**Background**

A consumer brand sells ready-to-fly camera drones to pilots who fly long distances through video goggles. It wants a 7-inch FPV quadcopter that can carry a second camera or a large battery, and that its customers can repair in the field. A contract manufacturer will build 20,000 a year. The manufacturer has the usual machining, sheet-metal, moulding, finishing and electronics assembly, and suppliers of composites, castings, wire, magnets, radios and standard hardware.

**Goals**

- Rated payload 1.5 kg, 2 kg at most, with a take-off mass up to 3.5 kg including the battery.
- Thrust of 25 N a rotor in short bursts.
- No more than 540 g without the battery.
- The pilot can set the camera anywhere from level to 40 degrees up, and it stays there in flight.
- A bent or broken arm can be changed without taking out the flight electronics or unsoldering anything.
- The motors stop when the pilot disarms or the radio link is lost.

**Constraints**

- With propellers fitted, and battery and video antenna off, it fits a case 450 x 420 x 70 mm inside.
- It runs from a six-cell lithium pack, 22.2 V nominal and 25.2 V full, with an XT60 plug. The pack is up to 70 mm long and is held by the customer's own 20 mm straps.
- The flight electronics use the standard 30.5 mm square of M3 screws, so that customers can fit other makes.
- The camera is the standard 19 mm size with an M2 thread in each side. Propellers have the standard 5 mm bore. The video antenna screws onto an SMA socket.
- Control is on 915 MHz and video on 5.8 GHz.
- It is flown outdoors in dry weather at 0 to 40 °C, and lands on grass and dusty ground.

---

Positions are in millimetres from the centre of the electronics, with x across and y toward the tail.

**What the brief loads**

At 3.5 kg the aircraft weighs 34 N, so a laden hover takes 8.6 N a rotor. Four rotors at 25 N give 100 N, 2.9 times the weight. An arm must therefore bear 25 N at its end. The deck must bear pack and payload, about 3 kg, at 2.9 g: 85 N.

**1. Rotors spread wider than long**

The motors stand at (±112, ±96), 295 mm across the diagonal. Tips pass 14 mm apart fore and aft and 46 mm apart across. The blades turn level with the deck, so the body has to fit in that gap. A square layout on the same diagonal would leave 1.7 mm between blade and nose deck; this one leaves 6.4 mm. The swept size is 402 x 370 mm.

**2. Pack on top**

Under the belly, even a 35 mm pack would need feet that take the 62 mm height to about 95 mm, and the case allows 70. On top, the pack has 77 mm between the nose deck and the receiver's tie. It lies on a 1.5 mm rubber pad, and the top plate has a waist for each strap.

**3. Four loose arms, all one shape**

A one-piece frame would save screws, but one broken arm would scrap a plate about 265 x 220 mm. Separate arms lie between the bottom plate and two clamps, with two M3 screws each. Two of them are fitted upside down, so one spare fits every corner.

An arm is 5 mm thick and 11 mm wide, and stands 110 mm out of its clamp. It is carbon laminate with fibres along and across it, of about 50,000 MPa stiffness:

- Stress: 25 x 110 / (11 x 5² / 6) = 60 MPa, where the laminate bears some 500.
- Deflection: 25 x 110³ / (3 x 50,000 x 115) = 1.9 mm.
- At 4 mm thick it would bend 3.8 mm.
- With some 75 g at its end it should ring near 65 Hz. The rotors pass that speed while spinning up, and turn at about 210 Hz in a laden hover.

**4. Routed laminate plates, and what they cost**

Aluminium 7075-T6 could be blanked in dies, which is quicker. But its plates would weigh about 175 g and bring the aircraft to about 605 g, 65 over the target. Carbon laminate has about 1.6 g/cm³ against 2.8, and saves 175 x 1.2 / 2.8 = 75 g. The nylon propellers of section 6 take back about 4 g, which leaves 605 - 75 + 4 = 534 g. With only 6 g to spare, a built aircraft must be weighed.

The price is the routing. There are 13 plates an aircraft, 260,000 a year, and at two minutes each they keep more than four routers busy on one shift. In a hard crash an arm breaks where aluminium would bend. The top plate also sags more, about 0.5 mm under the full 85 N. Of the 2.15 mm above the capacitor, that leaves about 1.6 mm for a strap.

**5. Direct drive**

By momentum theory, 25 N through a 177.8 mm disc takes 507 W, or about 845 W at 60 percent efficiency. At 21,500 rpm that is 0.375 N m. A 28 x 7 mm stator wound for 1300 rpm/V gives 7.3 mN m/A: 0.38 N m at 52 A and 0.146 N m at its rated 20 A. The laden hover needs about 0.13 N m. The burst has almost no margin. If the thrust falls short, the motor needs a longer stator, and its extra grams must be saved elsewhere.

Two 685 bearings carry each rotor. The 25 N lift is under a tenth of one bearing's static rating of about 280 N.

**6. Moulded three-blade propellers**

Moulding suits 40,000 of each hand, and the material is glass-filled nylon. A blade of 2.6 g, centred at 41.5 mm, pulls with 0.0026 x 0.0415 x 2251² = about 550 N. A 1.5 mm blend surrounds each root. Polycarbonate takes knocks better, but I estimate 58 MPa there against its yield of 62. The nylon has 1.36 g/cm³ against 1.2, so its heavier blade comes to 58 x 1.36 / 1.2 = 66 MPa at most, and it bears some 100 MPa even when damp. That is for a single pull; fatigue over many bursts has to be worked out before release. A thrown blade can injure, so this is the first thing to spin-test. The edges are kept thick enough to fill in the mould, which adds some drag.

**7. One speed controller for four motors**

Separate controllers on the arms would sit where crashes land, and would each need a pair of battery leads. One board in the body needs a single pair of battery leads, and three wires to each motor. Its 24 switches of 1.4 milliohm lose 4 x 2 x 52² x 0.0014 = 30 W in a burst, and half as much again once hot. The open sides let the propellers' wash reach them. In still air they can overheat, so the flight controller also reads the board's temperature, over the motor signal wires as the lead between the boards has none to spare. From 90 °C it eases the throttle back, down to the 36 A of a laden hover at 110 °C. A burst warms the board by about 4 K a second, so it has 5 s to do so. At 18 A a motor a laden hover still makes about 5 W once hot, which must be tested in still air at 40 °C. One burnt channel costs the whole board.

The XT60 is good for 60 A. A laden hover takes about 36 A, but full throttle could take 208 A. The flight controller therefore cuts the throttle back after 3 s above 60 A. By then the lead has warmed by 60 K at most, but the plug's own heating, also in repeated bursts, isn't worked out yet. There is no fuse, as it could cut the motors in flight.

**8. Nose and tail**

Two 2 mm side plates hold the camera by its M2 screws, and friction sets the tilt. The nose deck pinches the plates, which are 0.08 mm taller than the standoffs beside them. A soft moulded mount slips over the rear standoffs. It points the SMA socket 27 degrees up, and holds the 915 MHz antenna about 21 mm behind the plates, as carbon conducts.

**9. Standing on two lips**

A 2.5 mm lip under the nose and another under the tail lift the remaining screw heads at least 2.5 mm off the ground.

**Leads**

- Motor leads run in a clear cover on each arm, over the clamp and in to their pads.
- Battery leads pass under the capacitor, over the transmitter and up through the tail notch. A tie in front of two lips of the tail mount takes their pull.
- The camera, receiver and transmitter plugs have 3, 4 and 5 ways, so none fits another's socket.

**How the pieces are made, as modelled**

- Plates: routed from carbon laminate and sanded at the edges, with the top plate and nose deck countersunk. Window corners are rounded for the cutters.
- Standoffs: turned from 6061-T6.
- Motor base and bell cap: turned and milled from 7075-T6. Rotor ring: turned from mild steel, which carries the magnets' flux.
- Shaft: cold headed from 420 stainless, hardened and ground.
- Propellers and tail mount: injection moulded in glass-filled nylon and TPU. Grommets: moulded silicone.
- Wire covers: PC tube, cut to length. Battery pad: cut from rubber sheet.
- Boards: FR4, etched and populated.
- Bought: stators, magnets, bearings, camera, radios, connectors, capacitor and fasteners.

**Assembly**

1. Lay the arms and clamps on the bottom plate, and screw into the press nuts and middle standoffs.
2. Fit the lips with the front and rear standoffs.
3. Build and balance the motors, bolt them on, slide the covers over their leads and tape the covers to the arms.
4. Fit the stack screws and base nuts, then the speed controller on its grommets. Solder the motor leads.
5. Add the flight controller, transmitter, tail mount, battery plug, and the nose with its camera.
6. Screw down the top plate with pad and receiver, then the nose deck. Plug in the receiver through the open sides.
7. Fit the propellers last.

To change an arm, take off its motor with the leads still soldered, peel off the cover, undo two screws and draw the arm out sideways, as a rear arm drawn along its own length would meet the transmitter.

**Check against the brief**

| Target | Verdict |
|---|---|
| Payload 1.5 kg, 2 kg at most; 3.5 kg take-off | To be tested; 100 N of thrust against 34 N |
| 25 N a rotor | To be tested; 0.375 of 0.38 N m, and about 3 s with all four at full throttle |
| 540 g without battery | To be tested; about 534 g estimated with cables |
| Camera level to 40 degrees | Range met, -5.5 to 84 degrees; grip to be tested |
| Arm change | Met; six screws, no soldering |
| Stop on disarm or lost link | To be tested |
| Case 450 x 420 x 70 mm | Met; 402 x 370 x 62 mm |
| 22.2 V pack, 70 mm long, XT60, 20 mm straps | Pack and plug met; 25.2 V against the capacitor's 35 V, 77 mm of room, XT60 fitted. Straps open: those up to about 1.6 mm thick only just pass over the capacitor when the top plate sags, by estimate. The buyer must say how thick they are; thicker ones need taller standoffs and camera plates |
| Standard electronics, camera, propeller and SMA fits | Met; M3 screws on a 30.5 mm square, 19 mm between the camera plates with M2 screws, 5 mm shaft in a 5.1 mm bore, 1/4-36 SMA thread |
| 915 MHz and 5.8 GHz links | Radios fitted; range to be tested |
| Dry, dusty, 0 to 40 °C | To be tested; bearings have shields only, and the speed controller's heat cuts the throttle back if run hard in still air, where the video transmitter's 12 x 0.85 - 3 = 7 W of heat must be tested too |

design.py (build123d, millimetres) builds the pieces and their assembly, and ends with product, the parts list, where each made piece names the folder of its shop programs. Its other words: bodies: what moves as one, the first standing still; joins: how the copies of a body hold; joints: a tree, each at 0 in the pose drawn; holds_by: the pair that keeps a setting, or hand, or load; flexible: thin and springy; stops: copies that meet at the end of a range; cables: drawn only; order: each copy with the way it comes from, and how far; show: about six seconds of the product at work; carries: the load of its use; yearly: how many are made in a year; spec: the ratings, loads, sizes and flows of such a product; drives: what moves each axis; tools: tool points with their payload; balances: it walks, flies, swims or balances. Part 1 of 2:

FILE: design.py
"""7-inch FPV quadcopter. The nose points to -y and the aircraft's left side to +x."""
import functools
import math

from build123d import *


UP = (Align.CENTER, Align.CENTER, Align.MIN)
DOWN = (Align.CENTER, Align.CENTER, Align.MAX)
SIDES = (1, -1)

# ---- Axes: name, side, end, hand (+1 anticlockwise from above), direction of the first blade
MOTOR_X, MOTOR_Y = 112, 96
ARM_ANGLE = 34
ROTORS = [("rear right", -1, 1, -1, 26.5), ("front right", -1, -1, 1, 61), ("rear left", 1, 1, 1, 44.5), ("front left", 1, -1, -1, 44)]

# ---- Levels of the frame
PLATE_T, ARM_T = 2.5, 5  # bottom plate, clamps and lips; arms
DECK_T, PAD_T = 2, 1.5  # top plate, nose deck and camera plates; the pack lies on the pad, behind the nose deck
BUTTON_HEADS = {2: (3.5, 1.3, 1.3), 3: (5.7, 1.65, 2)}  # ISO 7380: head diameter, head height, key
BAY_H = 23  # between bottom plate and top plate
Z_LIP = BUTTON_HEADS[3][1]
Z_BOTTOM = Z_LIP + PLATE_T
Z_ARM = Z_BOTTOM + PLATE_T
Z_MOTOR = Z_ARM + ARM_T
Z_CLAMP_TOP = Z_MOTOR + PLATE_T
Z_TOP = Z_ARM + BAY_H
Z_DECK = Z_TOP + DECK_T

# ---- Hole patterns of the frame
M3_HOLE, M2_HOLE = 3.2, 2.2
SINK_HOLE, SINK_D = 3.4, 6  # for a DIN 7991 M3 screw
FRONT_POST, MID_POST, REAR_POST = (16, -68.5), (10.5, 34), (10, 83)
ARM_BOLT = (19.5, 25.5)
STACK, SMALL_STACK = 30.5, 20  # standard flight-stack squares
VTX_Y = 57.5
WINDOW_R = 0.8

# ---- Plate outlines: corners (x, y, radius) of the left half, from nose to tail
BOTTOM_EDGE = [(3.5, -80.5, 3), (10.5, -83.5, 2), (16.5, -78.5, 10), (19.8, -71, 8), (19.8, -65.5, 3), (16, -62, 2), (16, -41, 6),
               (24.5, -29, 4), (24.5, -23, 4), (19, -19, 2), (19, -12.5, 2), (16, -9.5, 3), (16, 9.5, 3), (19, 12.5, 2), (19, 19, 2),
               (24.5, 23, 4), (24.5, 29, 4), (19, 37, 4), (19, 44.5, 3), (13.5, 49, 3), (13.5, 66, 3), (19, 70.5, 3),
               (19, 75, 3), (15, 78, 1.5), (15, 88, 3), (6, 88, 2), (3.5, 86, 2)]
BOTTOM_WINDOWS = [[(2, -63), (10.5, -59), (10.5, -49.5), (2, -53.5)], [(2, -50), (10.5, -46), (10.5, -41), (2, -41)],
                  [(2, -20), (10.5, -20), (10.5, -14.5), (6, -12), (6, -7), (2, -7)], [(2, 20), (10.5, 20), (10.5, 14.5), (6, 12), (6, 7), (2, 7)],
                  [(2, -4.5), (11, -4.5), (11, 4.5), (2, 4.5)], [(2, 42), (6.5, 42), (6.5, 51), (2, 49)],
                  [(2, 52), (9.5, 55.5), (9.5, 62.5), (2, 59)], [(2, 62), (6.5, 64), (6.5, 74), (2, 74)]]
BOTTOM_CENTRE_WINDOWS = [[(4, -77), (6.5, -73), (6.5, -66)], [(11, -22.5), (6, -30)], [(11, 22.5), (6, 30)], [(6, 76.5), (4, 83)]]
# Each waist of the top plate takes a battery strap 20 wide and up to 1.6 thick, which passes over the stack and the capacitor.
TOP_EDGE = [(4, -36.5, 2), (8, -38.5, 2), (15.5, -38.5, 4), (15.5, -30.5, 3), (14.5, -28, 3), (14.5, -7, 3), (15.5, -5, 3), (15.5, 5, 3),
            (14.5, 7, 3), (14.5, 27, 3), (17, 30.5, 3), (17, 37.5, 3), (14, 41.5, 3), (11.5, 62, 10), (10.5, 66.5, 4), (15, 73.5, 3),
            (14.5, 86, 3), (8, 90.5, 1), (5.5, 87, 2), (5.5, 79, 4)]
LATTICE = [[(2, 1.2), (9.3, 1.2), (2, 6.2)], [(10, 3.4), (10, 8.3), (2, 14.3), (2, 8.9)], [(10, 11.2), (10, 24), (3.3, 16.6)]]
END_WINDOW = [(1.2, 18.2), (10.5, 29), (1.2, 29)]
TAIL_WINDOW = [(5.5, 38.5, 3), (5.5, 48, 10), (3.2, 62, 2)]
TAIL_HOLE_Y, TAIL_HOLE_D, TIE_SLOT = 72, 6.5, (6.2, 3.8, 1.8)
PAD_EDGE = [(0.8, -18.4, 0.5), (10.7, -30.2, 0.5), (13.8, -30.2, 0.5), (13.8, -7, 3), (14.8, -5, 3), (14.8, 5, 3), (13.8, 7, 3), (13.8, 27, 3),
            (16.4, 30.5, 3), (16.4, 37.5, 3), (13.4, 41.5, 3), (10.3, 66.5, 0.5), (3.8, 66.5, 0.5), (6, 48, 10), (6, 38, 3)]
PAD_HOLE_D = 6.5
DECK_EDGE = [(7.5, -68.5, 7), (7.5, -77.5, 1), (13.5, -77, 4), (20.3, -72.5, 6), (20.3, -65, 5), (15.5, -61.5, 3), (15, -42, 5), (16.5, -39, 3),
             (16.5, -30.5, 4), (7, -30.5, 2), (3, -33.5, 2)]
DECK_WINDOW = [(2.5, -66.5), (8, -60.5), (3, -56)]
DECK_CENTRE_WINDOW = [(-8.5, -45), (8.5, -45), (0, -38.5)]
DECK_SLOTS = (11, -53.5, 5.5, 3.4, 2.2)  # x, middle y, pitch, length, width
CLAMP_EDGE = [(4.5, 32, 3), (15, 21.5, 3), (24.5, 20.5, 4.5), (24.5, 28, 4), (17, 38.5, 4)]  # cut back in the middle for the battery leads
FRONT_LIP_EDGE = [(4.5, -83, 2), (10.5, -85, 2), (17.5, -79.5, 10), (20.5, -71.5, 8), (20.5, -65, 3), (17, -61, 2), (11.5, -64, 2), (9, -75, 4)]
REAR_LIP_EDGE = [(5, 80, 2), (8, 77.5, 2), (16.5, 78, 2), (16.5, 89, 3), (6, 89.5, 2), (3.5, 87.5, 2)]

# ---- Arm: the head is given from the motor axis outward, the root in the frame's coordinates
ARM_W = 11
ARM_HEAD = [(-17, ARM_W / 2, 12), (-9, 11.8, 2), (-4.5, 11.8, 2), (-2, 9.3, 2), (2, 9.3, 2), (4.5, 12, 2), (8, 12, 2), (10, 9.8, 2), (19.5, 6.5, 22)]
ARM_TIP = (26.5, 0, 1)
ARM_ROOT = [(17.5, 38.9, 4), (0.05, 38.5, 1), (0.05, 27.5, 1), (9, 27.5, 3), (15, 21.5, 3), (24, 21, 4), (24, 29.5, 3)]  # the roots butt on the centre line
ARM_WINDOW = [(10, 0), (14.3, -4), (20.8, 0), (14.3, 4)]
SHAFT_HOLE_D = 9
MOTOR_PCD = 19  # standard motor seat, four M3

# ---- Standoffs
POST_D, POST_WAIST_D, POST_END, POST_THREAD = 5.5, 4.6, 4.5, 7.5
FRONT_POST_L, MID_POST_L, REAR_POST_L = Z_DECK - Z_ARM, Z_TOP - Z_CLAMP_TOP, BAY_H
PRESS_NUT = (5.6, 1.5, 4.2, 1.5)  # M3 broaching nut: body diameter and height, hole, length of the knurled shank
KNURL_BITE = 0.08  # its teeth, 4.7 across, cut their own grooves, and are drawn as a plain shank

# ---- Camera: 19 mm micro size, M2 side screws
CAMERA_W, CAMERA_FRONT, CAMERA_BACK, LENS_D, LENS_FRONT = 19, 3.5, 7, 14, 12
CAMERA_Y, CAMERA_Z, CAMERA_TILT = -74.5, 21.5, 20
TAB_Y, TAB_L, TAB_SLOT = -68, 5, (DECK_T + 0.2, 5.7, 0.5)  # the slots' width, length and corner radius
CHEEK_PINCH = 0.08  # the side plates are so much taller than the standoffs, and the nose deck clamps them
CHEEK_LOW, CHEEK_HIGH = Z_ARM - CHEEK_PINCH / 2, Z_DECK + CHEEK_PINCH / 2
CHEEK_FRONT = [(-76.5, CHEEK_HIGH, 5), (-84.5, 30, 10), (-88, 23, 1), (-79.5, 16.5, 3), (-78, 12, 4), (-80.5, CHEEK_LOW, 0.5)]
CHEEK_BACK = [(-62, CHEEK_LOW, 0.5), (-65, 14, 10), (-65, 25, 10), (-62, CHEEK_HIGH, 0.5)]
TILT_ENDS = (-5.5, 84)  # where the case, and where the lens meets the nose deck
CAMERA_THREAD, CAMERA_WASHER = 4, (5, M2_HOLE, 0.3)  # ISO 7089 M2
RELIEF_D = 1.7  # a notch at each root of a tab lets the shoulders seat

# ---- Motor 2807, heights from the arm's top face
BELL_D, SEAT_Z, STUD_L, SHAFT_D = 33.4, 18.5, 14, 5
BEARING_D, BEARING_W, BEARING_RACE_D = 11, 5, 6.9  # 685
LOWER_BEARING_Z, UPPER_BEARING_Z, LAND_D = 2.2, 8.2, 9.5
TUBE_TOP = UPPER_BEARING_Z + BEARING_W
TUBE_D, SHOULDER_D, FLANGE_T, LOBE_R, SCALLOP_AT = 13, 14.5, 3.2, 3, 8
STATOR_D, STATOR_H, TEETH, TOOTH_W, SHOE_T, SLOT_GAP, YOKE_D = 28, 7, 12, 2.2, 1, 1.8, 16
STATOR_Z = TUBE_TOP - STATOR_H
POLES, AIR_GAP, MAGNET_ARC = 14, 0.2, 21
COMB_W, COMB_H = 1.1, 1.5  # the teeth of the cap that space the magnets
POLE_GAP_AT = (MAGNET_ARC + 360 / POLES) / 2
PUTTY_H = 3  # balancing putty between two magnets
RING_ID, RING_Z, RING_H = 30.8, 5.5, 10  # the wall carries the magnets' flux at 1.8 T
RING_TOP = RING_Z + RING_H
RIM_Z, SEAT_D, CAP_UNDER_Z, CAP_HUB_D, SPIGOT_ID = 16.8, 12, 15.5, 9, 29.2
SPOKES, SPOKE_W, SPOKE_SLOT, WINDOW_IN, WINDOW_OUT = 6, 4, (11.3, 5.5, 1.6), 7, 14.5
COLLAR_D, COLLAR_H, THREAD_L, RETAINER_DEPTH, RETAINER_DRILLED = 6.6, 0.8, 8, 6, 7.5
WASHER_D, WASHER_T = 6.8, 0.5
PRESS, RING_PRESS, GLUE_GAP, SLIP = 0.03, 0.04, 0.04, 0.01
STUD_BORE = (2, 5)  # diameter and depth of the hole in the shaft's upper end
BEARING_SEAT_D = BEARING_D - 0.011  # M7, a light press
END_FLOAT = 0.15  # the retaining screw seats on the shaft and doesn't pinch the bearings
SHAFT_FOOT = LOWER_BEARING_Z - END_FLOAT
LEAD_IN = 0.3

# ---- Propeller 7 x 4 x 3. Stations: radius, leading edge, trailing edge, blade angle, thickness
PROP_D, BLADES, HUB_D, HUB_H, HUB_BORE = 177.8, 3, 13.5, 7, 5.1
BLADE = [(4.5, 4.2, -4.2, 24, 3.7), (11, 6, -6, 24, 3), (18, 8.4, -7.8, 22.5, 2.45), (26, 10.2, -9.2, 21, 2.1), (35, 10.8, -9.5, 20, 2),
         (46, 10.3, -8.7, 18, 1.8), (58, 9.1, -7.4, 15.5, 1.6), (70, 7.4, -6.1, 13, 1.5), (79, 5.8, -5.1, 11.5, 1.4), (84.5, 4.7, -4.5, 10.8, 1.35),
         (87.5, 3.3, -4.1, 10.5, 1.3), (PROP_D / 2 - 0.1, 1.2, -3.6, 10.3, 1.3)]
AEROFOIL = [(0, 0), (0.05, 0.5), (0.17, 0.85), (0.36, 1), (0.6, 0.82), (0.8, 0.48), (1, 0)]  # share of the chord, share of the thickness
BLADE_Z, CAMBER, NOSE_D, TAIL_D = 2.6, 0.035, 0.7, 0.4  # the last two: thickness of the leading and the trailing edge
RUN_OUT = (1.1, 1.05)  # so far ahead of its trailing edge the blade is so thick, for the melt to reach the edge
ROOT_R = 1.5  # the blend round each blade's root
HUB_CORES = (4.6, 1.8, 5)  # radius, diameter and depth of the holes that thin the hub; none lies behind a blade's edge
PROP_NUT = (8, 6.5, 11)  # across flats, height, flange

# ---- Motor leads on the arm
LEAD_D, LEAD_PITCH = 2, 2.1
COVER_W, COVER_H, COVER_WALL, COVER_R, COVER_L, COVER_START = 10, 5, 0.8, 1.4, 75, -30
SLEEVE_W, SLEEVE_H, SLEEVE_WALL, SLEEVE_L = 7.6, 3.4, 0.5, 16
TAIL_END = -12  # where the winding's tails end

# ---- Board stack
BOARD_T, BOARD_HOLE, BOARD_HALF, BOARD_R = 1.6, 4, 19, 3.5
GROMMET_D, GROMMET_H, GROMMET_FOOT = 6, 7.5, 1.5
M3_NUT_AF, M3_NUT_H, STACK_SCREW_L = 5.5, 2.4, 22
Z_STACK = Z_ARM + M3_NUT_H  # a steel nut clamps each stack screw to the bottom plate
Z_ESC = Z_STACK + GROMMET_FOOT
Z_STACK_TOP = Z_STACK + 2 * GROMMET_H
Z_FC = Z_STACK_TOP - GROMMET_FOOT - BOARD_T
Z_STACK_NUT = Z_BOTTOM + STACK_SCREW_L - M3_NUT_H  # run flush with the screw's tip, the upper nut squeezes the grommets by 0.3
ESC_EDGE = [(19, -19, 1.8), (19, -16.5, 0.8), (22, -15, 1), (22, 15, 1), (19, 16.5, 0.8), (19, 19, 1.8), (12.5, 19, 1), (8.6, 26.3, 1),
            (1, 26.3, 0.5), (1, 20.5, 0.9)]  # the battery tab, with a slot between its poles
MOTOR_PAD_X, MOTOR_PAD_YS, MOTOR_PAD = 20, (12.7, 8, 3.3), (2.8, 3.2)
BATTERY_PAD, BATTERY_PAD_SIZE, BATTERY_HOLE_D = (4.4, 23), (4.6, 5.5), 3  # the strands go down into a plated hole
CAP_D, CAP_L, CAP_AT, CAP_PITCH, CAP_LEG_D, CAP_HOLE_D = 10, 20, (-6, 25.3, 22.5), 5, 0.8, 1
LEG_OUT, LEG_FORWARD, LEG_DROP = 1.5, 6, CAP_AT[2] - Z_ESC - BOARD_T - 0.6  # the legs slant down to the board
CAP_HOLES = [(CAP_AT[0] - LEG_OUT, CAP_AT[1] - LEG_FORWARD + side * CAP_PITCH / 2) for side in (-1, 1)]  # minus, plus
LEG_SLEEVE_D, LEG_SLEEVE_L = 1.3, 9.5
BEAD_W, BEAD_H = 4, 3  # silicone from the capacitor's free end to a standoff
SH_H, SH_DEPTH, SH_PLUG_OUT = 2.9, 4.2, 2  # JST SH, 1 mm pitch
SOCKET_MOUTH, SIDE_SOCKET_Y = 18.5, 4.6  # the radios' sockets face the open right side
STACK_WAYS, CAMERA_WAYS, RX_WAYS, VTX_WAYS = 9, 3, 4, 5  # no plug fits another's socket
SH_MOUTH = 2.6  # from a socket's datum to its mouth
USB_W, USB_H, USB_L, USB_X = 8.9, 3.2, 7.3, 19.5  # USB type C receptacle
USB_PEGS = (2.6, 2.89, 0.65)  # behind its middle, to each side, diameter

# ---- Radios
VTX_W, VTX_L, VTX_BASE_H, SINK_W, SINK_H, SINK_FINS = 26, 35, 3.2, 24, 5, 7
VTX_SCREW = (9.7, 15)
VTX_PLUG_AT, VTX_PLUG, MMCX_AT = (-8, -9.5), (6, 4, 3.5), (4.5, 13.5)
RX_SIZE, RX_AT = (11.5, 20, 4.5), (7.5, 54)
UFL_AT, UFL_D, UFL_H = (1.5, 7.5), 2, 1.2  # U.FL antenna socket under the receiver
UFL_PLUG_D, UFL_PLUG_H, UFL_PLUG_TAIL = 3, 2, 4
TIE_Y, TIE_W, TIE_T = 48, 2.5, 1
SLEEVE_OD, RAIL_W, RAIL_H = 8.8, 5.5, 4.2
ANTENNA_Y, ANTENNA_ROOT_D, ANTENNA_KNEE, ANTENNA_WIRE_D, ANTENNA_TIP = 111, 3, 21.5, 1.2, (2.4, 13)  # the last: diameter and length of each tip's sleeve
ANTENNA_WIRE_L = 41  # with root and tip, each half is a quarter wave
ANTENNA_WIRES = [(1, 33, 13), (-1, 13, -90)]  # side, angle of the bow, its slope from straight back: the left curves back, the right hangs
CLIP_D, CLIP_FROM, CLIP_TO = 5.8, 7, 17
COLLAR_X, COLLAR_OD, COLLAR_W = 11.5, 8.4, 3  # a collar on each clip
SMA_AT, SMA_TILT, SMA_D, SMA_WALL, SMA_OUT, SMA_AF = (93, 22), 27, 6.35, 2.5, 9.5, 8  # SMA bulkhead jack, 1/4-36
SMA_HEX_H, SMA_HOLE_D = 2.5, 6.5  # its hexagon sits between two cheeks under a gabled roof
SMA_WASHER = (10.2, 6.5, 0.5)
WEDGE_W, WEDGE_LOW, WEDGE_HIGH, HOLLOW_W, MOUNT_H = 15.5, 12, 27, (11, 10.4), BAY_H - 0.2
SHUT_OFF = 4  # degrees that the mouths of its hollow lean, like every face on which two mould halves shut

# ---- Battery lead with its XT60 plug
BATTERY_WIRE_D = 4
XT_W, XT_H, XT_L, XT_CAP_L, XT_PITCH, XT_PIN_D, XT_DEPTH = 15.6, 8.1, 15.5, 9.5, 7.2, 3.5, 8
XT_GRIP = (9, 7, 0.3)  # finger recess in each broad face
XT_AT, XT_RISE = (2.5, 115, 45), 32
LEAD_TIE_AT, LEAD_TIE_RISE, LEAD_X = (0, 77.3, 26.1), 25, 2.05  # a tie on the leads takes their pull
LIP_GAP, LIP_W, LIP_T, LIP_Y = 8, 4.3, 2.4, -2.4  # it bears on two lips of the tail mount
TIE_HEAD = (3.6, 4.7, 5)


# ---------------------------------------------------------------- sketch helpers
def rounded(corners, radius=0):
    """A face through corners (x, y) or (x, y, radius)."""
    with BuildSketch() as face:
        with BuildLine():
            FilletPolyline(*[c[:2] for c in corners], radius=[c[2] if len(c) > 2 else radius for c in corners], close=True)
        make_face()
    return Sketch([f if f.normal_at().Z > 0 else -f for f in face.faces()])


def whole(half):
    """The corners of both halves of an outline."""
    return [*half, *[(-c[0], *c[1:]) for c in reversed(half)]]


def flipped(corners, sx=1, sy=1):
    return [(sx * c[0], sy * c[1], *c[2:]) for c in corners]


def pair(point):
    return [(s * point[0], point[1]) for s in SIDES]


def four(point):
    return [(sx * point[0], sy * point[1]) for sy in SIDES for sx in SIDES]


def square(side, y=0):
    return [(px, y + py) for px, py in four((side / 2, side / 2))]


def on_arm(x, y, *more):
    """A point of the frame, as the rear left arm sees it from its motor axis."""
    p = Vector(x - MOTOR_X, y - MOTOR_Y).rotate(Axis.Z, -ARM_ANGLE)
    return (p.X, p.Y, *more)


def turned(profile):
    """A solid of revolution about Z from corners (radius, z)."""
    with BuildPart() as body:
        with BuildSketch(Plane.XZ):
            with BuildLine():
                Polyline(*profile, close=True)
            make_face()
        revolve(axis=Axis.Z)
    return body.part


def tab_slots():
    with BuildSketch() as slots:
        with Locations(*pair(((CAMERA_W + DECK_T) / 2, TAB_Y))):
            RectangleRounded(*TAB_SLOT)
    return slots.sketch


def lattice():
    with BuildSketch() as windows:
        for window in LATTICE:
            for sx, sy in four((1, 1)):
                add(rounded(flipped(window, sx, sy), WINDOW_R))
    return windows.sketch


# ---------------------------------------------------------------- frame
def make_bottom_plate():
    with BuildPart() as plate:
        with BuildSketch():
            add(rounded(whole(BOTTOM_EDGE)))
            for window in BOTTOM_WINDOWS:
                for side in SIDES:
                    add(rounded(flipped(window, side), WINDOW_R), mode=Mode.SUBTRACT)
            for window in BOTTOM_CENTRE_WINDOWS:
                add(rounded(whole(window), 2 * WINDOW_R), mode=Mode.SUBTRACT)
            add(tab_slots(), mode=Mode.SUBTRACT)
        extrude(amount=PLATE_T)
        with Locations(*pair(FRONT_POST), *pair(REAR_POST), *four(MID_POST), *four(ARM_BOLT), *square(STACK), *square(STACK, VTX_Y)):
            Hole(M3_HOLE / 2)
        with Locations(*square(SMALL_STACK), *square(SMALL_STACK, VTX_Y)):
            Hole(M2_HOLE / 2)
    return plate.part


def make_top_plate():
    with BuildPart() as plate:
        with BuildSketch():
            add(rounded(whole(TOP_EDGE)))
            add(lattice(), mode=Mode.SUBTRACT)
            for sx, sy in four((1, 1)):
                add(rounded(flipped(END_WINDOW, sx, sy), WINDOW_R), mode=Mode.SUBTRACT)
            add(rounded(whole(TAIL_WINDOW)), mode=Mode.SUBTRACT)
            with Locations(*pair((TIE_SLOT[0], TAIL_HOLE_Y))):
                SlotOverall(*TIE_SLOT[1:], rotation=90, mode=Mode.SUBTRACT)
        extrude(amount=DECK_T)
        with Locations((0, TAIL_HOLE_Y)):
            Hole(TAIL_HOLE_D / 2)
        with Locations(*four(MID_POST)[2:]):
            Hole(M3_HOLE / 2)
        with Locations(Plane.XY.offset(DECK_T)), Locations(*pair(MID_POST), *pair(REAR_POST)):
            CounterSinkHole(SINK_HOLE / 2, SINK_D / 2, counter_sink_angle=90)
    return plate.part


def make_battery_pad():
    """One piece that follows the lattice, with a finger along each rail of the tail."""
    with BuildPart() as pad:
        with BuildSketch():
            add(rounded(whole(PAD_EDGE)))
            add(lattice(), mode=Mode.SUBTRACT)
            for side in SIDES:
                add(rounded(flipped(END_WINDOW, side), WINDOW_R), mode=Mode.SUBTRACT)
        extrude(amount=PAD_T)
        with Locations(*pair(MID_POST)):
            Hole(PAD_HOLE_D / 2)
    return pad.part


def make_nose_deck():
    x, y, pitch, length, width = DECK_SLOTS
    with BuildPart() as deck:
        with BuildSketch():
            add(rounded(whole(DECK_EDGE)))
            for side in SIDES:
                add(rounded(flipped(DECK_WINDOW, side), WINDOW_R), mode=Mode.SUBTRACT)
            add(rounded(DECK_CENTRE_WINDOW, WINDOW_R), mode=Mode.SUBTRACT)
            with Locations((0, y)), GridLocations(2 * x, pitch, 2, 3):
                SlotOverall(length, width, mode=Mode.SUBTRACT)
            add(tab_slots(), mode=Mode.SUBTRACT)
        extrude(amount=DECK_T)
        with Locations(Plane.XY.offset(DECK_T)), Locations(*pair(FRONT_POST), *four(MID_POST)[2:]):
            CounterSinkHole(SINK_HOLE / 2, SINK_D / 2, counter_sink_angle=90)
    return deck.part


def make_arm_clamp():
    with BuildPart() as clamp:
        extrude(rounded(whole(CLAMP_EDGE)), PLATE_T)
        with Locations(*pair(MID_POST)):
            Hole(M3_HOLE / 2)
        with Locations(*pair(ARM_BOLT)):
            Hole(PRESS_NUT[2] / 2)
    return clamp.part


def lip(edge, post):
    with BuildPart() as plate:
        extrude(rounded(whole(edge)), PLATE_T)
        with Locations(*pair(post)):
            Hole(M3_HOLE / 2)
    return plate.part


def make_front_lip():
    return lip(FRONT_LIP_EDGE, FRONT_POST)


def make_rear_lip():
    return lip(REAR_LIP_EDGE, REAR_POST)


def make_arm():
    """One shape for all four corners: two are fitted upside down."""
    root = [on_arm(*corner) for corner in ARM_ROOT]
    root[0], root[-1] = (root[0][0], ARM_W / 2, root[0][2]), (root[-1][0], -ARM_W / 2, root[-1][2])
    with BuildPart() as arm:
        with BuildSketch():
            add(rounded([*flipped(ARM_HEAD, 1, -1), ARM_TIP, *reversed(ARM_HEAD), *root]))
            add(rounded(ARM_WINDOW, 1.1), mode=Mode.SUBTRACT)
        extrude(amount=ARM_T)
        Hole(SHAFT_HOLE_D / 2)
        with PolarLocations(MOTOR_PCD / 2, 4, 45):
            Hole(M3_HOLE / 2)
        with Locations(on_arm(*MID_POST), on_arm(*ARM_BOLT)):
            Hole(M3_HOLE / 2)
    return arm.part


def make_camera_plate():
    """Drawn flat: its x is the frame's y, and its y the frame's z."""
    low, high = Z_ARM - PLATE_T + 0.2, Z_DECK + DECK_T - 0.1
    front, back, r = TAB_Y - TAB_L / 2, TAB_Y + TAB_L / 2, RELIEF_D / 2 - 0.05

    def tab(shoulder, end, inward):
        deep = shoulder + inward * 1.2
        return [(front - RELIEF_D, shoulder, 0.3), (front - RELIEF_D, deep, r), (front, deep, r), (front, end, 0.5),
                (back, end, 0.5), (back, deep, r), (back + RELIEF_D, deep, r), (back + RELIEF_D, shoulder, 0.3)]

    with BuildPart() as plate:
        extrude(rounded([*CHEEK_FRONT, *tab(CHEEK_LOW, low, 1), *CHEEK_BACK, *reversed(tab(CHEEK_HIGH, high, -1))]), DECK_T)
        with Locations((CAMERA_Y, CAMERA_Z)):
            Hole(M2_HOLE / 2)
    return plate.part


def standoff(length):
    """A waist between two ends, M3 in both. The ends are knurled, and drawn plain"""
    r, waist, c = POST_D / 2, POST_WAIST_D / 2, LEAD_IN
    half = [(1.5, POST_THREAD), (1.5, c / 2), (1.5 + c / 2, 0), (r - c, 0), (r, c), (r, POST_END), (waist, POST_END + 1)]
    with BuildPart() as post:
        add(turned([(1.25, POST_THREAD), *half, *[(x, length - z) for x, z in reversed(half)], (1.25, length - POST_THREAD)]))
    return post.part


def make_front_standoff():
    return standoff(FRONT_POST_L)


def make_middle_standoff():
    return standoff(MID_POST_L)


def make_rear_standoff():
    return standoff(REAR_POST_L)


def make_wire_cover():
    with BuildPart() as cover:
        with BuildSketch(Plane.YZ):
            RectangleRounded(COVER_W, COVER_H, COVER_R)
            RectangleRounded(COVER_W - 2 * COVER_WALL, COVER_H - 2 * COVER_WALL, COVER_R - COVER_WALL, mode=Mode.SUBTRACT)
        extrude(amount=COVER_L)
    return cover.part


def sma_plane():
    """The sloping face of the tail mount, in the mount's coordinates."""
    tilt = math.radians(SMA_TILT)
    return Plane((0, SMA_AT[0] - REAR_POST[1], SMA_AT[1] - Z_ARM), (1, 0, 0), (0, math.cos(tilt), math.sin(tilt)))


def wedge(side_view, low_w, high_w):
    """A side view (y, z) of the tail mount, drawn across with draft."""
    with BuildPart() as part:
        with BuildSketch(Plane.YZ):
            Polygon(*side_view, align=None)
        extrude(amount=WEDGE_W, both=True)
        with BuildSketch(Plane.XZ):
            Polygon(*whole([(low_w / 2, 0), (high_w / 2, BAY_H)]), align=None)
        extrude(amount=2 * BAY_H, both=True, mode=Mode.INTERSECT)
    return part.part


def slope_points(behind=0):
    """Lower and upper end (y, z) of the sloping wall's face."""
    tilt = math.radians(SMA_TILT)
    return [(SMA_AT[0] - REAR_POST[1] - (z - SMA_AT[1]) * math.tan(tilt) - behind / math.cos(tilt), z - Z_ARM) for z in (WEDGE_LOW, WEDGE_HIGH)]


def mount_side_view():
    """Corners (y, z) of the wedge: the two on its foot, the sloping wall's, and the upper front one."""
    (low, high), lean = slope_points(), math.tan(math.radians(SHUT_OFF))
    return [(0, 0), (low[0] + lean * low[1], 0), low, high, (lean * high[1], high[1])]


def mount_hollow():
    """The room behind the sloping wall, open below it for the antenna's lead, and the pocket that keys the SMA jack."""
    outside = mount_side_view()
    flat, corner, foot = SMA_AF / 2, SMA_AF / math.sqrt(3), 13
    with BuildPart() as room:
        add(wedge([*outside[:3], *slope_points(SMA_WALL + SMA_HEX_H), outside[-1]], *HOLLOW_W))
        with BuildSketch(sma_plane().offset(-SMA_WALL)):
            Polygon((0, -corner), *whole([(flat, -corner / 2), (flat + 0.15, foot)]), align=None)
        extrude(amount=-SMA_HEX_H - 0.3)
    return room.part


def mount_bores():
    with BuildPart() as bores:
        with Locations(*pair((REAR_POST[0], 0))):
            Cone(POST_D / 2 + 0.25, POST_D / 2 + 0.03, MOUNT_H, align=UP)
    return bores.part


def moulded_tail_mount():
    """Slips over the rear standoffs, and carries the video socket and the receiver's antenna."""
    reach, r = ANTENNA_Y - REAR_POST[1], CLIP_D / 2
    with BuildPart() as mount:
        add(wedge(mount_side_view(), WEDGE_W, WEDGE_W - 0.6))
        add(mount_hollow(), mode=Mode.SUBTRACT)
        with Locations(*pair((REAR_POST[0], 0))):
            Cone(SLEEVE_OD / 2, SLEEVE_OD / 2 - 0.25, MOUNT_H, align=UP)
        with BuildSketch():
            with Locations(*pair((CLIP_FROM + RAIL_W / 2 + 0.3, reach / 2))):
                Rectangle(RAIL_W, reach)
        extrude(amount=RAIL_H, taper=1)
        with BuildSketch():
            with Locations(*pair(((LIP_GAP + LIP_W) / 2, LIP_Y))):
                Rectangle(LIP_W, LIP_T)
        extrude(amount=MOUNT_H, taper=0.6)
        for side in SIDES:
            for start, length, half in ((CLIP_FROM, CLIP_TO - CLIP_FROM, r), (COLLAR_X - COLLAR_W / 2, COLLAR_W, COLLAR_OD / 2)):
                with BuildSketch(Plane.YZ.offset(side * start)):
                    with Locations((reach, r)):
                        Circle(half)
                        split(bisect_by=Plane.XZ.offset(-r), keep=Keep.BOTTOM)
                        Polygon((-half - 0.1, -r), (half + 0.1, -r), (half, 0), (-half, 0), align=None)
                extrude(amount=side * length)
        with BuildSketch(Plane.YZ):  # the antenna snaps in from above
            with Locations((reach, r)):
                Circle(ANTENNA_ROOT_D / 2)
                Polygon(*whole([(1.2, 0), (1.2, 1.2), (2.4, COLLAR_OD / 2)]), align=None)
        extrude(amount=CLIP_TO, both=True, mode=Mode.SUBTRACT)
        add(mount_bores(), mode=Mode.SUBTRACT)
    return mount.part


def make_tail_mount():
    with BuildPart() as mount:
        add(moulded_tail_mount())
        with Locations(sma_plane()):
            Hole(SMA_HOLE_D / 2, SMA_WALL + 0.5)
    return mount.part


# ---------------------------------------------------------------- motor
def base_outline():
    """Four lobes round the screws, with scallops between them."""
    with BuildSketch() as outline:
        with BuildSketch(mode=Mode.PRIVATE) as lobes:
            with PolarLocations(MOTOR_PCD / 4, 4, 45):
                SlotCenterToCenter(MOTOR_PCD / 2, 2 * LOBE_R)
        add(lobes.sketch)
        Circle(SCALLOP_AT)
        fillet([v for v in outline.vertices() if abs(math.hypot(v.X, v.Y) - SCALLOP_AT) < 0.01 and min(abs(v.X), abs(v.Y)) > 0.1], 2.2)
    return outline.sketch


def make_motor_base():
    seat, land, tube, c = BEARING_SEAT_D / 2, LAND_D / 2, TUBE_D / 2, LEAD_IN
    with BuildPart() as base:
        add(turned([(seat + c, 0), (SHOULDER_D / 2 + 0.5, 0), (SHOULDER_D / 2 + 0.5, FLANGE_T), (SHOULDER_D / 2, STATOR_Z), (tube, STATOR_Z),
                    (tube, TUBE_TOP - c), (tube - c, TUBE_TOP), (seat + c, TUBE_TOP), (seat, TUBE_TOP - c), (seat, UPPER_BEARING_Z),
                    (land, UPPER_BEARING_Z), (land, LOWER_BEARING_Z + BEARING_W), (seat, LOWER_BEARING_Z + BEARING_W), (seat, c)]))
        with BuildSketch():
            add(base_outline())
            Circle(tube, mode=Mode.SUBTRACT)
        extrude(amount=FLANGE_T)
        with PolarLocations(MOTOR_PCD / 2, 4, 45):
            Cylinder(1.5, FLANGE_T, align=UP, mode=Mode.SUBTRACT)
    return base.part


def bell_windows():
    """The openings between the spokes, and the slot along each spoke."""
    with BuildSketch() as windows:
        Circle(WINDOW_OUT)
        Circle(WINDOW_IN, mode=Mode.SUBTRACT)
        with PolarLocations(WINDOW_OUT / 2, SPOKES):
            Rectangle(WINDOW_OUT + 1, SPOKE_W, mode=Mode.SUBTRACT)
        fillet([v for v in windows.vertices()], 1.1)
        with PolarLocations(SPOKE_SLOT[0], SPOKES):
            SlotOverall(*SPOKE_SLOT[1:])
    return windows.sketch


def make_bell_cap():
    bore, spigot, rim, hub, c = SHAFT_D / 2, (RING_ID + RING_PRESS) / 2, BELL_D / 2, TUBE_TOP + COLLAR_H, LEAD_IN
    end = TUBE_TOP - COMB_H
    with BuildPart() as cap:
        add(turned([(bore, hub + c), (bore + c, hub), (CAP_HUB_D / 2, hub), (CAP_HUB_D / 2, CAP_UNDER_Z), (SPIGOT_ID / 2, CAP_UNDER_Z),
                    (SPIGOT_ID / 2, end), (spigot - c, end), (spigot, end + c), (spigot, RING_TOP), (rim, RING_TOP),
                    (rim, RIM_Z - 0.6), (rim - 0.8, RIM_Z), (SEAT_D / 2, SEAT_Z), (bore, SEAT_Z)]))
        extrude(bell_windows(), SEAT_Z, mode=Mode.SUBTRACT)
        with BuildSketch(Plane.XY.offset(end)):  # a notch for each magnet
            Circle(rim)
            with PolarLocations(spigot, POLES, POLE_GAP_AT):
                Rectangle(4, COMB_W, mode=Mode.SUBTRACT)
        extrude(amount=COMB_H, mode=Mode.SUBTRACT)
    return cap.part


def make_rotor_ring():
    inner, outer, c = RING_ID / 2, BELL_D / 2, LEAD_IN
    with BuildPart() as ring:
        add(turned([(inner, RING_Z), (outer - c, RING_Z), (outer, RING_Z + c), (outer, RING_TOP), (inner + c, RING_TOP), (inner, RING_TOP - c)]))
    return ring.part


def make_motor_shaft():
    journal, seat, collar, top, c = (SHAFT_D - SLIP) / 2, (SHAFT_D + PRESS) / 2, TUBE_TOP + COLLAR_H, SEAT_Z + STUD_L, LEAD_IN
    with BuildPart() as shaft:
        add(turned([(0, SHAFT_FOOT), (journal - c, SHAFT_FOOT), (journal, SHAFT_FOOT + c), (journal, TUBE_TOP), (COLLAR_D / 2, TUBE_TOP),
                    (COLLAR_D / 2, collar), (seat, collar), (seat, SEAT_Z - 0.5), (SHAFT_D / 2, SEAT_Z), (SHAFT_D / 2, top - 0.5), (SHAFT_D / 2 - 0.5, top), (0, top)]))
        with Locations((0, 0, SHAFT_FOOT)):
            Cylinder(1.5, RETAINER_DEPTH, align=UP, mode=Mode.SUBTRACT)
            Cylinder(1.25, RETAINER_DRILLED, align=UP, mode=Mode.SUBTRACT)
        with Locations((0, 0, top)):
            Hole(STUD_BORE[0] / 2, STUD_BORE[1])
    return shaft.part


def make_stator_core():
    with BuildPart() as core:
        with BuildSketch(Plane.XY.offset(STATOR_Z)):
            Circle(STATOR_D / 2)
            Circle(STATOR_D / 2 - SHOE_T, mode=Mode.SUBTRACT)
            with PolarLocations(STATOR_D / 2, TEETH, 180 / TEETH):
                Rectangle(4 * SHOE_T, SLOT_GAP, mode=Mode.SUBTRACT)
            with PolarLocations((STATOR_D - SHOE_T) / 4, TEETH):
                Rectangle((STATOR_D - SHOE_T) / 2, TOOTH_W)
            Circle(YOKE_D / 2)
            Circle((TUBE_D + GLUE_GAP) / 2, mode=Mode.SUBTRACT)
        extrude(amount=STATOR_H)
    return core.part


def make_winding():
    """Twelve coils, the links under them, and three tails toward the arm."""
    middle, inner, outer = STATOR_Z + STATOR_H / 2, YOKE_D / 2 + 0.3, STATOR_D / 2 - SHOE_T - 0.5
    with BuildPart() as coil:
        for r, width, height in ((inner, 4.2, STATOR_H + 2.6), (outer, 6, STATOR_H + 3.6)):
            with BuildSketch(Plane.YZ.offset(r)):
                with Locations((0, middle)):
                    RectangleRounded(width, height, width / 3)
        loft()
        with Locations((0, 0, middle)):
            Box(STATOR_D, TOOTH_W, STATOR_H, mode=Mode.SUBTRACT)
    with BuildPart() as winding:
        with PolarLocations(0, TEETH):
            add(coil.part)
        add(turned([(inner + 0.6, STATOR_Z - 2.4), (inner + 2.6, STATOR_Z - 2.4), (inner + 2.6, STATOR_Z - 1), (inner + 0.6, STATOR_Z - 1)]))
        for k in (-1, 0, 1):
            with BuildSketch(Plane.XZ.offset(k * LEAD_PITCH)):
                add(rounded([(-9.2, STATOR_Z - 2), (-10.4, STATOR_Z - 2), (-10.4, 2.3), (TAIL_END, 2.3), (TAIL_END, 1.1), (-9.2, 1.1)], 0.4))
            extrude(amount=0.6, both=True)
    return winding.part


def make_magnet():
    with BuildPart() as magnet:
        with BuildSketch(Plane.XZ):
            with Locations((STATOR_D / 2 + AIR_GAP, STATOR_Z)):
                Rectangle((RING_ID - GLUE_GAP - STATOR_D) / 2 - AIR_GAP, STATOR_H, align=Align.MIN)
        revolve(axis=Axis.Z, revolution_arc=MAGNET_ARC)
    return magnet.part


def make_reversed_magnet():
    """The same arc, magnetised the other way."""
    return make_magnet()


def make_balancing_putty():
    """Lies on the ring between two magnets. The balancer gives each rotor's place and amount; one typical dab is drawn"""
    with BuildPart() as putty:
        with BuildSketch(Plane.XY.offset(STATOR_Z)):
            Circle(RING_ID / 2)
            Circle(SPIGOT_ID / 2, mode=Mode.SUBTRACT)
            Rectangle(BELL_D, COMB_W, align=(Align.MIN, Align.CENTER), mode=Mode.INTERSECT)
        extrude(amount=PUTTY_H)
    return putty.part


def ring(outer, inner, height):
    with BuildPart() as part:
        Cylinder(outer / 2, height, align=UP)
        Hole(inner / 2)
    return part.part


def make_bearing_outer():
    with BuildPart() as outer:
        Cylinder(BEARING_D / 2, BEARING_W, align=UP)
        Hole(BEARING_RACE_D / 2 + 0.05)
        with Locations((0, 0, 0), (0, 0, BEARING_W)):
            Cylinder(LAND_D / 2, 0.6, mode=Mode.SUBTRACT)  # the shields lie below the faces
    return outer.part


def make_bearing_inner():
    return ring(BEARING_RACE_D, SHAFT_D, BEARING_W)


def make_shaft_washer():
    return ring(WASHER_D, M3_HOLE, WASHER_T)


def make_lead_sleeve():
    with BuildPart() as sleeve:
        with BuildSketch(Plane.YZ):
            SlotOverall(SLEEVE_W, SLEEVE_H)
            SlotOverall(SLEEVE_W - 2 * SLEEVE_WALL, SLEEVE_H - 2 * SLEEVE_WALL, mode=Mode.SUBTRACT)
        extrude(amount=SLEEVE_L)
    return sleeve.part


# ---------------------------------------------------------------- propellers
def camber_point(station, share, hand):
    """A point of the blade's mean line, from the leading edge (0) to the trailing edge (1)."""
    r, lead, trail, angle, _ = station
    chord = lead - trail
    rise = chord * math.tan(math.radians(angle))
    return Vector(r, hand * (lead - share * chord), BLADE_Z + rise * (0.5 - share) + CAMBER * chord * 4 * share * (1 - share))


def blade_section(station, hand):
    """A round nose, and a tail that runs out thin."""
    nose, run_out, tail = [size / (station[1] - station[2]) for size in (NOSE_D / 2, RUN_OUT[0], TAIL_D / 2)]
    edges = [NOSE_D + share * (RUN_OUT[1] - NOSE_D) for share, _ in AEROFOIL]
    shares = [*[nose + share * (1 - nose - run_out) for share, _ in AEROFOIL], 1 - tail]
    depths = [*[edge + full * (station[4] - edge) for edge, (_, full) in zip(edges, AEROFOIL)], TAIL_D]
    upper, lower = [[camber_point(station, share, hand) + Vector(0, 0, way * depth / 2) for share, depth in zip(shares, depths)] for way in SIDES]
    back, face = [Edge.make_spline(flank, parameters=shares) for flank in (upper, lower)]
    ends = [Edge.make_bezier(back @ end, back @ end + (back % end) * reach, face @ end + (face % end) * reach, face @ end)
            for end, reach in ((0, -0.55 * NOSE_D), (1, 0.55 * TAIL_D))]
    return Face(Wire([back, ends[1], face, ends[0]]))


@functools.cache
def propeller(hand):
    """The anticlockwise one is the mirror image of the clockwise."""
    with BuildPart() as blade:
        loft([blade_section(station, -1) for station in BLADE])
    r, draft = HUB_D / 2, 0.15 / HUB_H
    with BuildPart() as prop:
        with Locations((0, 0, -ROOT_R)):  # the blends run out over both faces of the hub
            Cone(r + draft * ROOT_R, r - draft * (HUB_H + ROOT_R), HUB_H + 2 * ROOT_R, rotation=(0, 0, 180 / BLADES), align=UP)
        with PolarLocations(0, BLADES):
            add(blade.part)
        fillet([edge for root in prop.faces().filter_by(GeomType.CONE)[0].inner_wires() for edge in root.edges()], ROOT_R)
        with Locations((0, 0, -ROOT_R), (0, 0, HUB_H + ROOT_R)):
            Cylinder(r + ROOT_R, 2 * ROOT_R, mode=Mode.SUBTRACT)
        add(turned([(0, 0), (HUB_BORE / 2 + LEAD_IN, 0), (HUB_BORE / 2 + 0.07, LEAD_IN), (HUB_BORE / 2, HUB_H), (0, HUB_H)]), mode=Mode.SUBTRACT)
        with PolarLocations(HUB_CORES[0], 2 * BLADES):
            Cone(HUB_CORES[1] / 2, HUB_CORES[1] / 2 - 0.1, HUB_CORES[2], align=UP, mode=Mode.SUBTRACT)
        if hand > 0:
            mirror(about=Plane.XZ, mode=Mode.REPLACE)
    return prop.part


def make_propeller_cw():
    return propeller(-1)


def make_propeller_ccw():
    return propeller(1)


# ---------------------------------------------------------------- board stack
def board(outline):
    with BuildPart() as pcb:
        extrude(outline, BOARD_T)
        with Locations(*square(STACK)):
            Hole(BOARD_HOLE / 2)
    return pcb.part


def make_speed_controller():
    with BuildPart() as pcb:
        add(board(rounded(whole(ESC_EDGE))))
        with Locations(*CAP_HOLES):
            Hole(CAP_HOLE_D / 2)
        with Locations(*pair(BATTERY_PAD)):
            Hole(BATTERY_HOLE_D / 2)
    return pcb.part


def make_flight_controller():
    behind, aside, d = USB_PEGS
    with BuildPart() as pcb:
        add(board(rounded(whole([(BOARD_HALF, -BOARD_HALF), (BOARD_HALF, BOARD_HALF)]), BOARD_R)))
        with Locations(*[(USB_X - USB_L / 2 - behind, side * aside) for side in SIDES]):
            Hole(d / 2)
    return pcb.part


def make_stack_grommet():
    r, neck, groove = GROMMET_D / 2, BOARD_HOLE / 2, GROMMET_FOOT + BOARD_T
    with BuildPart() as grommet:
        add(turned([(1.5, 0), (r - 0.4, 0), (r, 0.5), (r, GROMMET_FOOT), (neck, GROMMET_FOOT), (neck, groove), (r, groove),
                    (r, GROMMET_H - 0.8), (r - 0.6, GROMMET_H), (1.5, GROMMET_H)]))
    return grommet.part


def solder_bead(length, width, height):
    with BuildPart() as bead:
        for z, share in ((0, 1), (0.45 * height, 0.9), (0.8 * height, 0.6), (height, 0.25)):
            with BuildSketch(Plane.XY.offset(z)):
                Ellipse(share * length / 2, share * width / 2)
        loft()
    return bead.part


def make_motor_joint():
    return solder_bead(*MOTOR_PAD, 3.2)


def make_battery_joint():
    with BuildPart() as joint:
        add(solder_bead(*BATTERY_PAD_SIZE, 3.6))
        Cylinder(BATTERY_HOLE_D / 2 - 0.02, BOARD_T, align=DOWN)
    return joint.part


def make_capacitor():
    """Lies along x from its bung; the legs are bent down into the speed controller."""
    with BuildPart() as cap:
        with BuildSketch(Plane.YZ):
            Circle(CAP_D / 2 - 0.2)
        extrude(amount=CAP_L - 0.2)
        for side, (x, y) in zip((-1, 1), CAP_HOLES):
            hole = Vector(x, y, Z_ESC) - Vector(CAP_AT)
            with BuildLine() as leg:
                FilletPolyline((0, side * CAP_PITCH / 2, 0), (hole.X, side * CAP_PITCH / 2, 0), (hole.X, hole.Y, -LEG_DROP), hole - (0, 0, 0.8), radius=0.8)
            with BuildSketch(Plane(leg.line @ 0, z_dir=leg.line % 0)):
                Circle(CAP_LEG_D / 2)
            sweep(path=leg.line)
    return cap.part


def make_capacitor_sleeve():
    with BuildPart() as sleeve:
        with BuildSketch(Plane.YZ):
            Circle(CAP_D / 2)
        extrude(amount=CAP_L)
        fillet(sleeve.edges().filter_by(GeomType.CIRCLE).sort_by(Axis.X)[-1], 0.3)
        for d, length in ((CAP_D - 0.4, CAP_L - 0.2), (CAP_D - 1.8, CAP_L)):
            with BuildSketch(Plane.YZ):
                Circle(d / 2)
            extrude(amount=length, mode=Mode.SUBTRACT)
    return sleeve.part


def make_leg_sleeve():
    return ring(LEG_SLEEVE_D, CAP_LEG_D, LEG_SLEEVE_L)


def make_capacitor_bead():
    """Stands on the capacitor's axis, and fills the gap to the standoff's waist."""
    span = MID_POST[1] - CAP_AT[1]
    with BuildPart() as bead:
        with Locations((0, span - POST_WAIST_D / 4, 0.5)):
            Box(BEAD_W, span / 2, BEAD_H, align=(Align.CENTER, Align.MAX, Align.MAX))
        fillet(bead.edges().filter_by(Axis.Y), 1)
        Cylinder(CAP_D / 2, CAP_L, rotation=(0, 90, 0), mode=Mode.SUBTRACT)
        with Locations((0, span)):
            Cylinder(POST_WAIST_D / 2, MID_POST_L, mode=Mode.SUBTRACT)
    return bead.part


def sh_socket(ways):
    """Its mouth lies at the origin and faces -y."""
    with BuildPart() as socket:
        Box(ways + 2, SH_DEPTH, SH_H, align=(Align.CENTER, Align.MIN, Align.MIN))
        add(sh_plug(ways, 0), mode=Mode.SUBTRACT)
    return socket.part


def sh_plug(ways, tight=PRESS):
    with BuildPart() as plug:
        with Locations((0, -SH_PLUG_OUT, 0.5)):
            Box(ways + 0.8 + 2 * tight, SH_PLUG_OUT + 3, 1.9, align=(Align.CENTER, Align.MIN, Align.MIN))
            Box(ways + 2.4, 0.8, 1.9, align=(Align.CENTER, Align.MIN, Align.MIN))  # grip
            Box(ways + 1.4, SH_PLUG_OUT + 3, 0.7, align=(Align.CENTER, Align.MIN, Align.MIN))  # key ribs
    return plug.part


def make_stack_socket():
    return sh_socket(STACK_WAYS)


def make_stack_plug():
    return sh_plug(STACK_WAYS)


def make_camera_socket():
    return sh_socket(CAMERA_WAYS)


def make_camera_plug():
    return sh_plug(CAMERA_WAYS)


def make_signal_socket():
    return sh_socket(RX_WAYS)


def make_signal_plug():
    return sh_plug(RX_WAYS)


def make_transmitter_socket():
    return sh_socket(VTX_WAYS)


def make_transmitter_plug():
    return sh_plug(VTX_WAYS)


def make_usb_socket():
    with BuildPart() as usb:
        with BuildSketch(Plane.YZ):
            RectangleRounded(USB_W, USB_H, 1.2)
        extrude(amount=-USB_L)
        with BuildSketch(Plane.YZ):
            RectangleRounded(8.3, 2.6, 1)
            Rectangle(6.7, 0.7, mode=Mode.SUBTRACT)
        extrude(amount=-6.2, mode=Mode.SUBTRACT)
    return usb.part


# ---------------------------------------------------------------- camera and radios
def make_camera():
    """Looks along -y from its pivot."""
    with BuildPart() as camera:
        with BuildSketch(Plane.XZ.offset(-CAMERA_BACK)):
            RectangleRounded(CAMERA_W, CAMERA_W, 2)
        extrude(amount=CAMERA_BACK + CAMERA_FRONT)
        chamfer(camera.faces().sort_by(Axis.Y)[0].edges(), 1)
        r = LENS_D / 2
        add(turned([(0, CAMERA_FRONT), (r + 0.3, CAMERA_FRONT), (r + 0.3, 5.5), (6, 5.5), (6, 7.5), (r, 8), (r, LENS_FRONT - 0.5), (r - 0.5, LENS_FRONT),
                    (r - 1.7, LENS_FRONT), (r - 2.2, LENS_FRONT - 1.5), (0, LENS_FRONT - 1.5)]), rotation=(90, 0, 0))
        with Locations((0, CAMERA_BACK, 3)):
            Box(5, 2, 2.5)  # plug of its lead
        for side in SIDES:
            with BuildSketch(Plane.YZ.offset(side * CAMERA_W / 2)):
                Circle(1)
            extrude(amount=-side * CAMERA_THREAD, mode=Mode.SUBTRACT)
    return camera.part

def make_camera_lens():
    r = LENS_D / 2 - 2.2
    with BuildPart() as lens:
        with BuildSketch():
            with BuildLine():
                Polyline((0, -LENS_FRONT + 0.2), (0, -LENS_FRONT + 1.5), (r, -LENS_FRONT + 1.5))
                TangentArc((0, -LENS_FRONT + 0.2), (r, -LENS_FRONT + 1.5), tangent=(1, 0))
            make_face()
        revolve(axis=Axis.Y)
    return lens.part


def make_transmitter():
    """Board in its lower shield, with the heat sink's screws, the lead's plug and the MMCX plug."""
    top = VTX_BASE_H + SINK_H
    with BuildPart() as vtx:
        with BuildSketch():
            RectangleRounded(VTX_W, VTX_L, 1.5)
        extrude(amount=VTX_BASE_H)
        with Locations(*four(VTX_SCREW)):
            Cylinder(1.6, top - 1.5, align=UP)
        with Locations(MMCX_AT):
            Cylinder(1.8, top + 3, align=UP)
        with Locations(VTX_PLUG_AT):
            Box(*VTX_PLUG[:2], top + VTX_PLUG[2], align=UP)
        with Locations(*square(SMALL_STACK)):
            Cylinder(1, VTX_BASE_H - 0.2, align=UP, mode=Mode.SUBTRACT)
    return vtx.part


def make_transmitter_sink():
    with BuildPart() as sink:
        with BuildSketch(Plane.XY.offset(VTX_BASE_H)):
            RectangleRounded(SINK_W, VTX_L, 1.5)
        extrude(amount=SINK_H)
        chamfer(sink.faces().sort_by(Axis.Z)[-1].outer_wire().edges(), 0.5)
        with Locations((0, 0, VTX_BASE_H + SINK_H)):
            with GridLocations(SINK_W / SINK_FINS, 0, SINK_FINS - 1, 1):
                Box(1.6, VTX_L, 2, align=DOWN, mode=Mode.SUBTRACT)
            with Locations(*four((VTX_SCREW[0] + 0.5, VTX_SCREW[1] + 0.5))):
                Box(5.5, 5.5, 2.8, align=DOWN, mode=Mode.SUBTRACT)
        add(make_transmitter(), mode=Mode.SUBTRACT)
    return sink.part


def make_receiver():
    with BuildPart() as receiver:
        Box(*RX_SIZE, align=DOWN)
        fillet(receiver.edges(), 1)
        with Locations((*UFL_AT, -RX_SIZE[2])):
            Cylinder(UFL_D / 2, UFL_H, align=DOWN)
    return receiver.part


def make_antenna_plug():
    """Clicks onto the receiver from below; its lead leaves toward +y."""
    with BuildPart() as plug:
        Cylinder(UFL_PLUG_D / 2, UFL_PLUG_H, align=DOWN)
        with Locations((0, 0, -UFL_PLUG_H)):
            Box(1.5, UFL_PLUG_TAIL, 1.4, align=(Align.CENTER, Align.MIN, Align.MIN))
        Cylinder((UFL_D - PRESS) / 2, UFL_H, align=DOWN, mode=Mode.SUBTRACT)
    return plug.part


def make_cable_tie():
    """Closed round the receiver, the top plate's left rail and the pad's finger, behind the pack."""
    inner, outer, low, high = RX_AT[0] - RX_SIZE[0] / 2, RX_AT[0] + RX_SIZE[0] / 2 + 0.15, -RX_SIZE[2], DECK_T + PAD_T
    with BuildPart() as tie:
        with BuildSketch(Plane.XZ):
            loop = Polygon((inner, low), (outer, low), (outer, high), (TAIL_WINDOW[1][0] - 0.3, high), (inner, 0), align=None)
            offset(amount=TIE_T)
            add(loop, mode=Mode.SUBTRACT)
        extrude(amount=TIE_W / 2, both=True)
        with Locations((inner - 2.3, 0, 0.3)):
            Box(*TIE_HEAD)
    return tie.part


def make_lead_tie():
    """Drawn tight round both battery leads, which run along y; its head hangs below."""
    with BuildPart() as tie:
        with BuildSketch(Plane.XZ):
            SlotCenterToCenter(2 * LEAD_X, BATTERY_WIRE_D + 2 * TIE_T)
            SlotCenterToCenter(2 * LEAD_X, BATTERY_WIRE_D, mode=Mode.SUBTRACT)
        extrude(amount=TIE_W / 2, both=True)
        with Locations((0, 0, -BATTERY_WIRE_D / 2)):
            Box(*reversed(TIE_HEAD), align=DOWN)
    return tie.part


def antenna_wire(side, angle, slope):
    """One soft wire of the dipole, bowed from its knee, with a sleeve on its tip."""
    r, sleeve = ANTENNA_TIP[0] / 2, ANTENNA_TIP[1]
    radius, turn = ANTENNA_WIRE_L / math.radians(angle), math.radians(angle)
    knee, toward = Vector(side * ANTENNA_KNEE, 0), Vector(0, 1).rotate(Axis.X, slope)
    end = knee + Vector(side, 0) * radius * math.sin(turn) + toward * radius * (1 - math.cos(turn))
    tip = turned([(0, -0.5), (r - 0.3, -0.5), (r, 0.5), (r, sleeve - 0.5), (r - 0.5, sleeve), (0, sleeve)])
    with BuildPart() as wire:
        with BuildLine() as bow:
            TangentArc(knee, end, tangent=(side, 0, 0))
        with BuildSketch(Plane(knee, z_dir=(side, 0, 0))):
            Circle(ANTENNA_WIRE_D / 2)
        sweep(path=bow.line)
        with Locations(Plane(end, z_dir=bow.line % 1)):
            add(tip)
    return wire.part


def make_receiver_antenna():
    """A 915 MHz dipole along x, with its lead toward -y."""
    half = [(ANTENNA_ROOT_D / 2, ANTENNA_KNEE - 1), (0.9, ANTENNA_KNEE + 0.5), (0, ANTENNA_KNEE + 0.5)]
    with BuildPart() as antenna:
        add(turned([*[(r, -z) for r, z in reversed(half)], *half]), rotation=(0, 90, 0))
        for wire in ANTENNA_WIRES:
            add(antenna_wire(*wire))
        extrude(rounded(whole([(2, -9), (2.5, -5), (CLIP_FROM - 0.3, -2.5), (CLIP_FROM - 0.3, 2.5)]), 1), 2.2, both=True)
    return antenna.part


def make_sma_socket():
    """Its shoulder lies at the origin, behind the wall."""
    with BuildPart() as socket:
        with BuildSketch():
            RegularPolygon(SMA_AF / 2, 6, major_radius=False, rotation=30)
        extrude(amount=-SMA_HEX_H)
        Cylinder(1.5, 7, align=DOWN)
        Cylinder(SMA_D / 2, SMA_WALL + SMA_OUT, align=UP)
        chamfer(socket.edges().sort_by(Axis.Z)[-1], 0.4)
        with Locations((0, 0, SMA_WALL + SMA_OUT)):
            CounterBoreHole(0.5, 2.3, 2, 5)
    return socket.part


def hexagon_nut(across, height, bore):
    with BuildPart() as nut:
        with BuildSketch():
            RegularPolygon(across / 2, 6, major_radius=False)
        extrude(amount=height)
        r, c = across / 2, across / 16
        add(turned([(bore / 2, 0), (r, 0), (1.2 * r, c), (1.2 * r, height - c), (r, height), (bore / 2, height)]), mode=Mode.INTERSECT)
    return nut.part


def make_sma_washer():
    return ring(*SMA_WASHER)


def make_sma_nut():
    return hexagon_nut(SMA_AF, 2, SMA_D)


def xt_outline(inset=0):
    """The XT60's keyed section: two corners of the minus side are cut off."""
    x, y = XT_W / 2 - inset, XT_H / 2 - inset
    return rounded([(-x, -y), (x - 2.6, -y), (x, -y + 2.4), (x, y - 2.4), (x - 2.6, y), (-x, y)], 0.5)


def make_battery_plug():
    with BuildPart() as plug:
        with Locations((0, 0, XT_CAP_L)):
            add(extrude(xt_outline(), XT_L, mode=Mode.PRIVATE))
        with Locations((0, 0, XT_CAP_L + XT_L)):
            add(extrude(xt_outline(0.8), -XT_DEPTH, mode=Mode.PRIVATE), mode=Mode.SUBTRACT)
        with Locations(*pair((XT_PITCH / 2, 0))):
            Hole(XT_PIN_D / 2)
        for side in SIDES:
            with BuildSketch(Plane.XZ.offset(side * XT_H / 2)):
                with Locations((-1, XT_CAP_L + 1 + XT_GRIP[1] / 2)):
                    RectangleRounded(*XT_GRIP[:2], 1)
            extrude(amount=-side * XT_GRIP[2], mode=Mode.SUBTRACT)
    return plug.part


def make_plug_pin():
    with BuildPart() as pin:
        Cylinder(XT_PIN_D / 2, XT_L + 3, align=UP)
        fillet(pin.edges().sort_by(Axis.Z)[-1], 1)
    return pin.part


def make_plug_cap():
    with BuildPart() as cap:
        for z, inset in ((0, 0.7), (XT_CAP_L, 0.1)):
            with BuildSketch(Plane.XY.offset(z)):
                add(xt_outline(inset))
        loft()
        with Locations(*pair((XT_PITCH / 2, 0))):
            Hole(BATTERY_WIRE_D / 2 + 0.1)
    return cap.part


# ---------------------------------------------------------------- fasteners
@functools.cache
def make_screw(d, length):
    head, height, key = BUTTON_HEADS[d]
    with BuildPart() as screw:
        with BuildSketch(Plane.XZ):
            with BuildLine():
                Polyline((0.22 * head, height), (0, height), (0, -length), (0.38 * d, -length), (d / 2, 0.12 * d - length), (d / 2, 0), (head / 2, 0), (head / 2, 0.25))
                RadiusArc((head / 2, 0.25), (0.22 * head, height), -0.55 * head)
            make_face()
        revolve(axis=Axis.Z)
        with BuildSketch(Plane.XY.offset(height)):
            RegularPolygon(key / 2, 6, major_radius=False)
        extrude(amount=-0.65 * height, mode=Mode.SUBTRACT)
    return screw.part


@functools.cache
def make_sunk_screw(length):
    with BuildPart() as screw:
        add(turned([(0, 0), (SINK_D / 2, 0), (1.5, 1.5 - SINK_D / 2), (1.5, 0.3 - length), (1.2, -length), (0, -length)]))
        with BuildSketch():
            RegularPolygon(1, 6, major_radius=False)
        extrude(amount=-1.2, mode=Mode.SUBTRACT)
    return screw.part
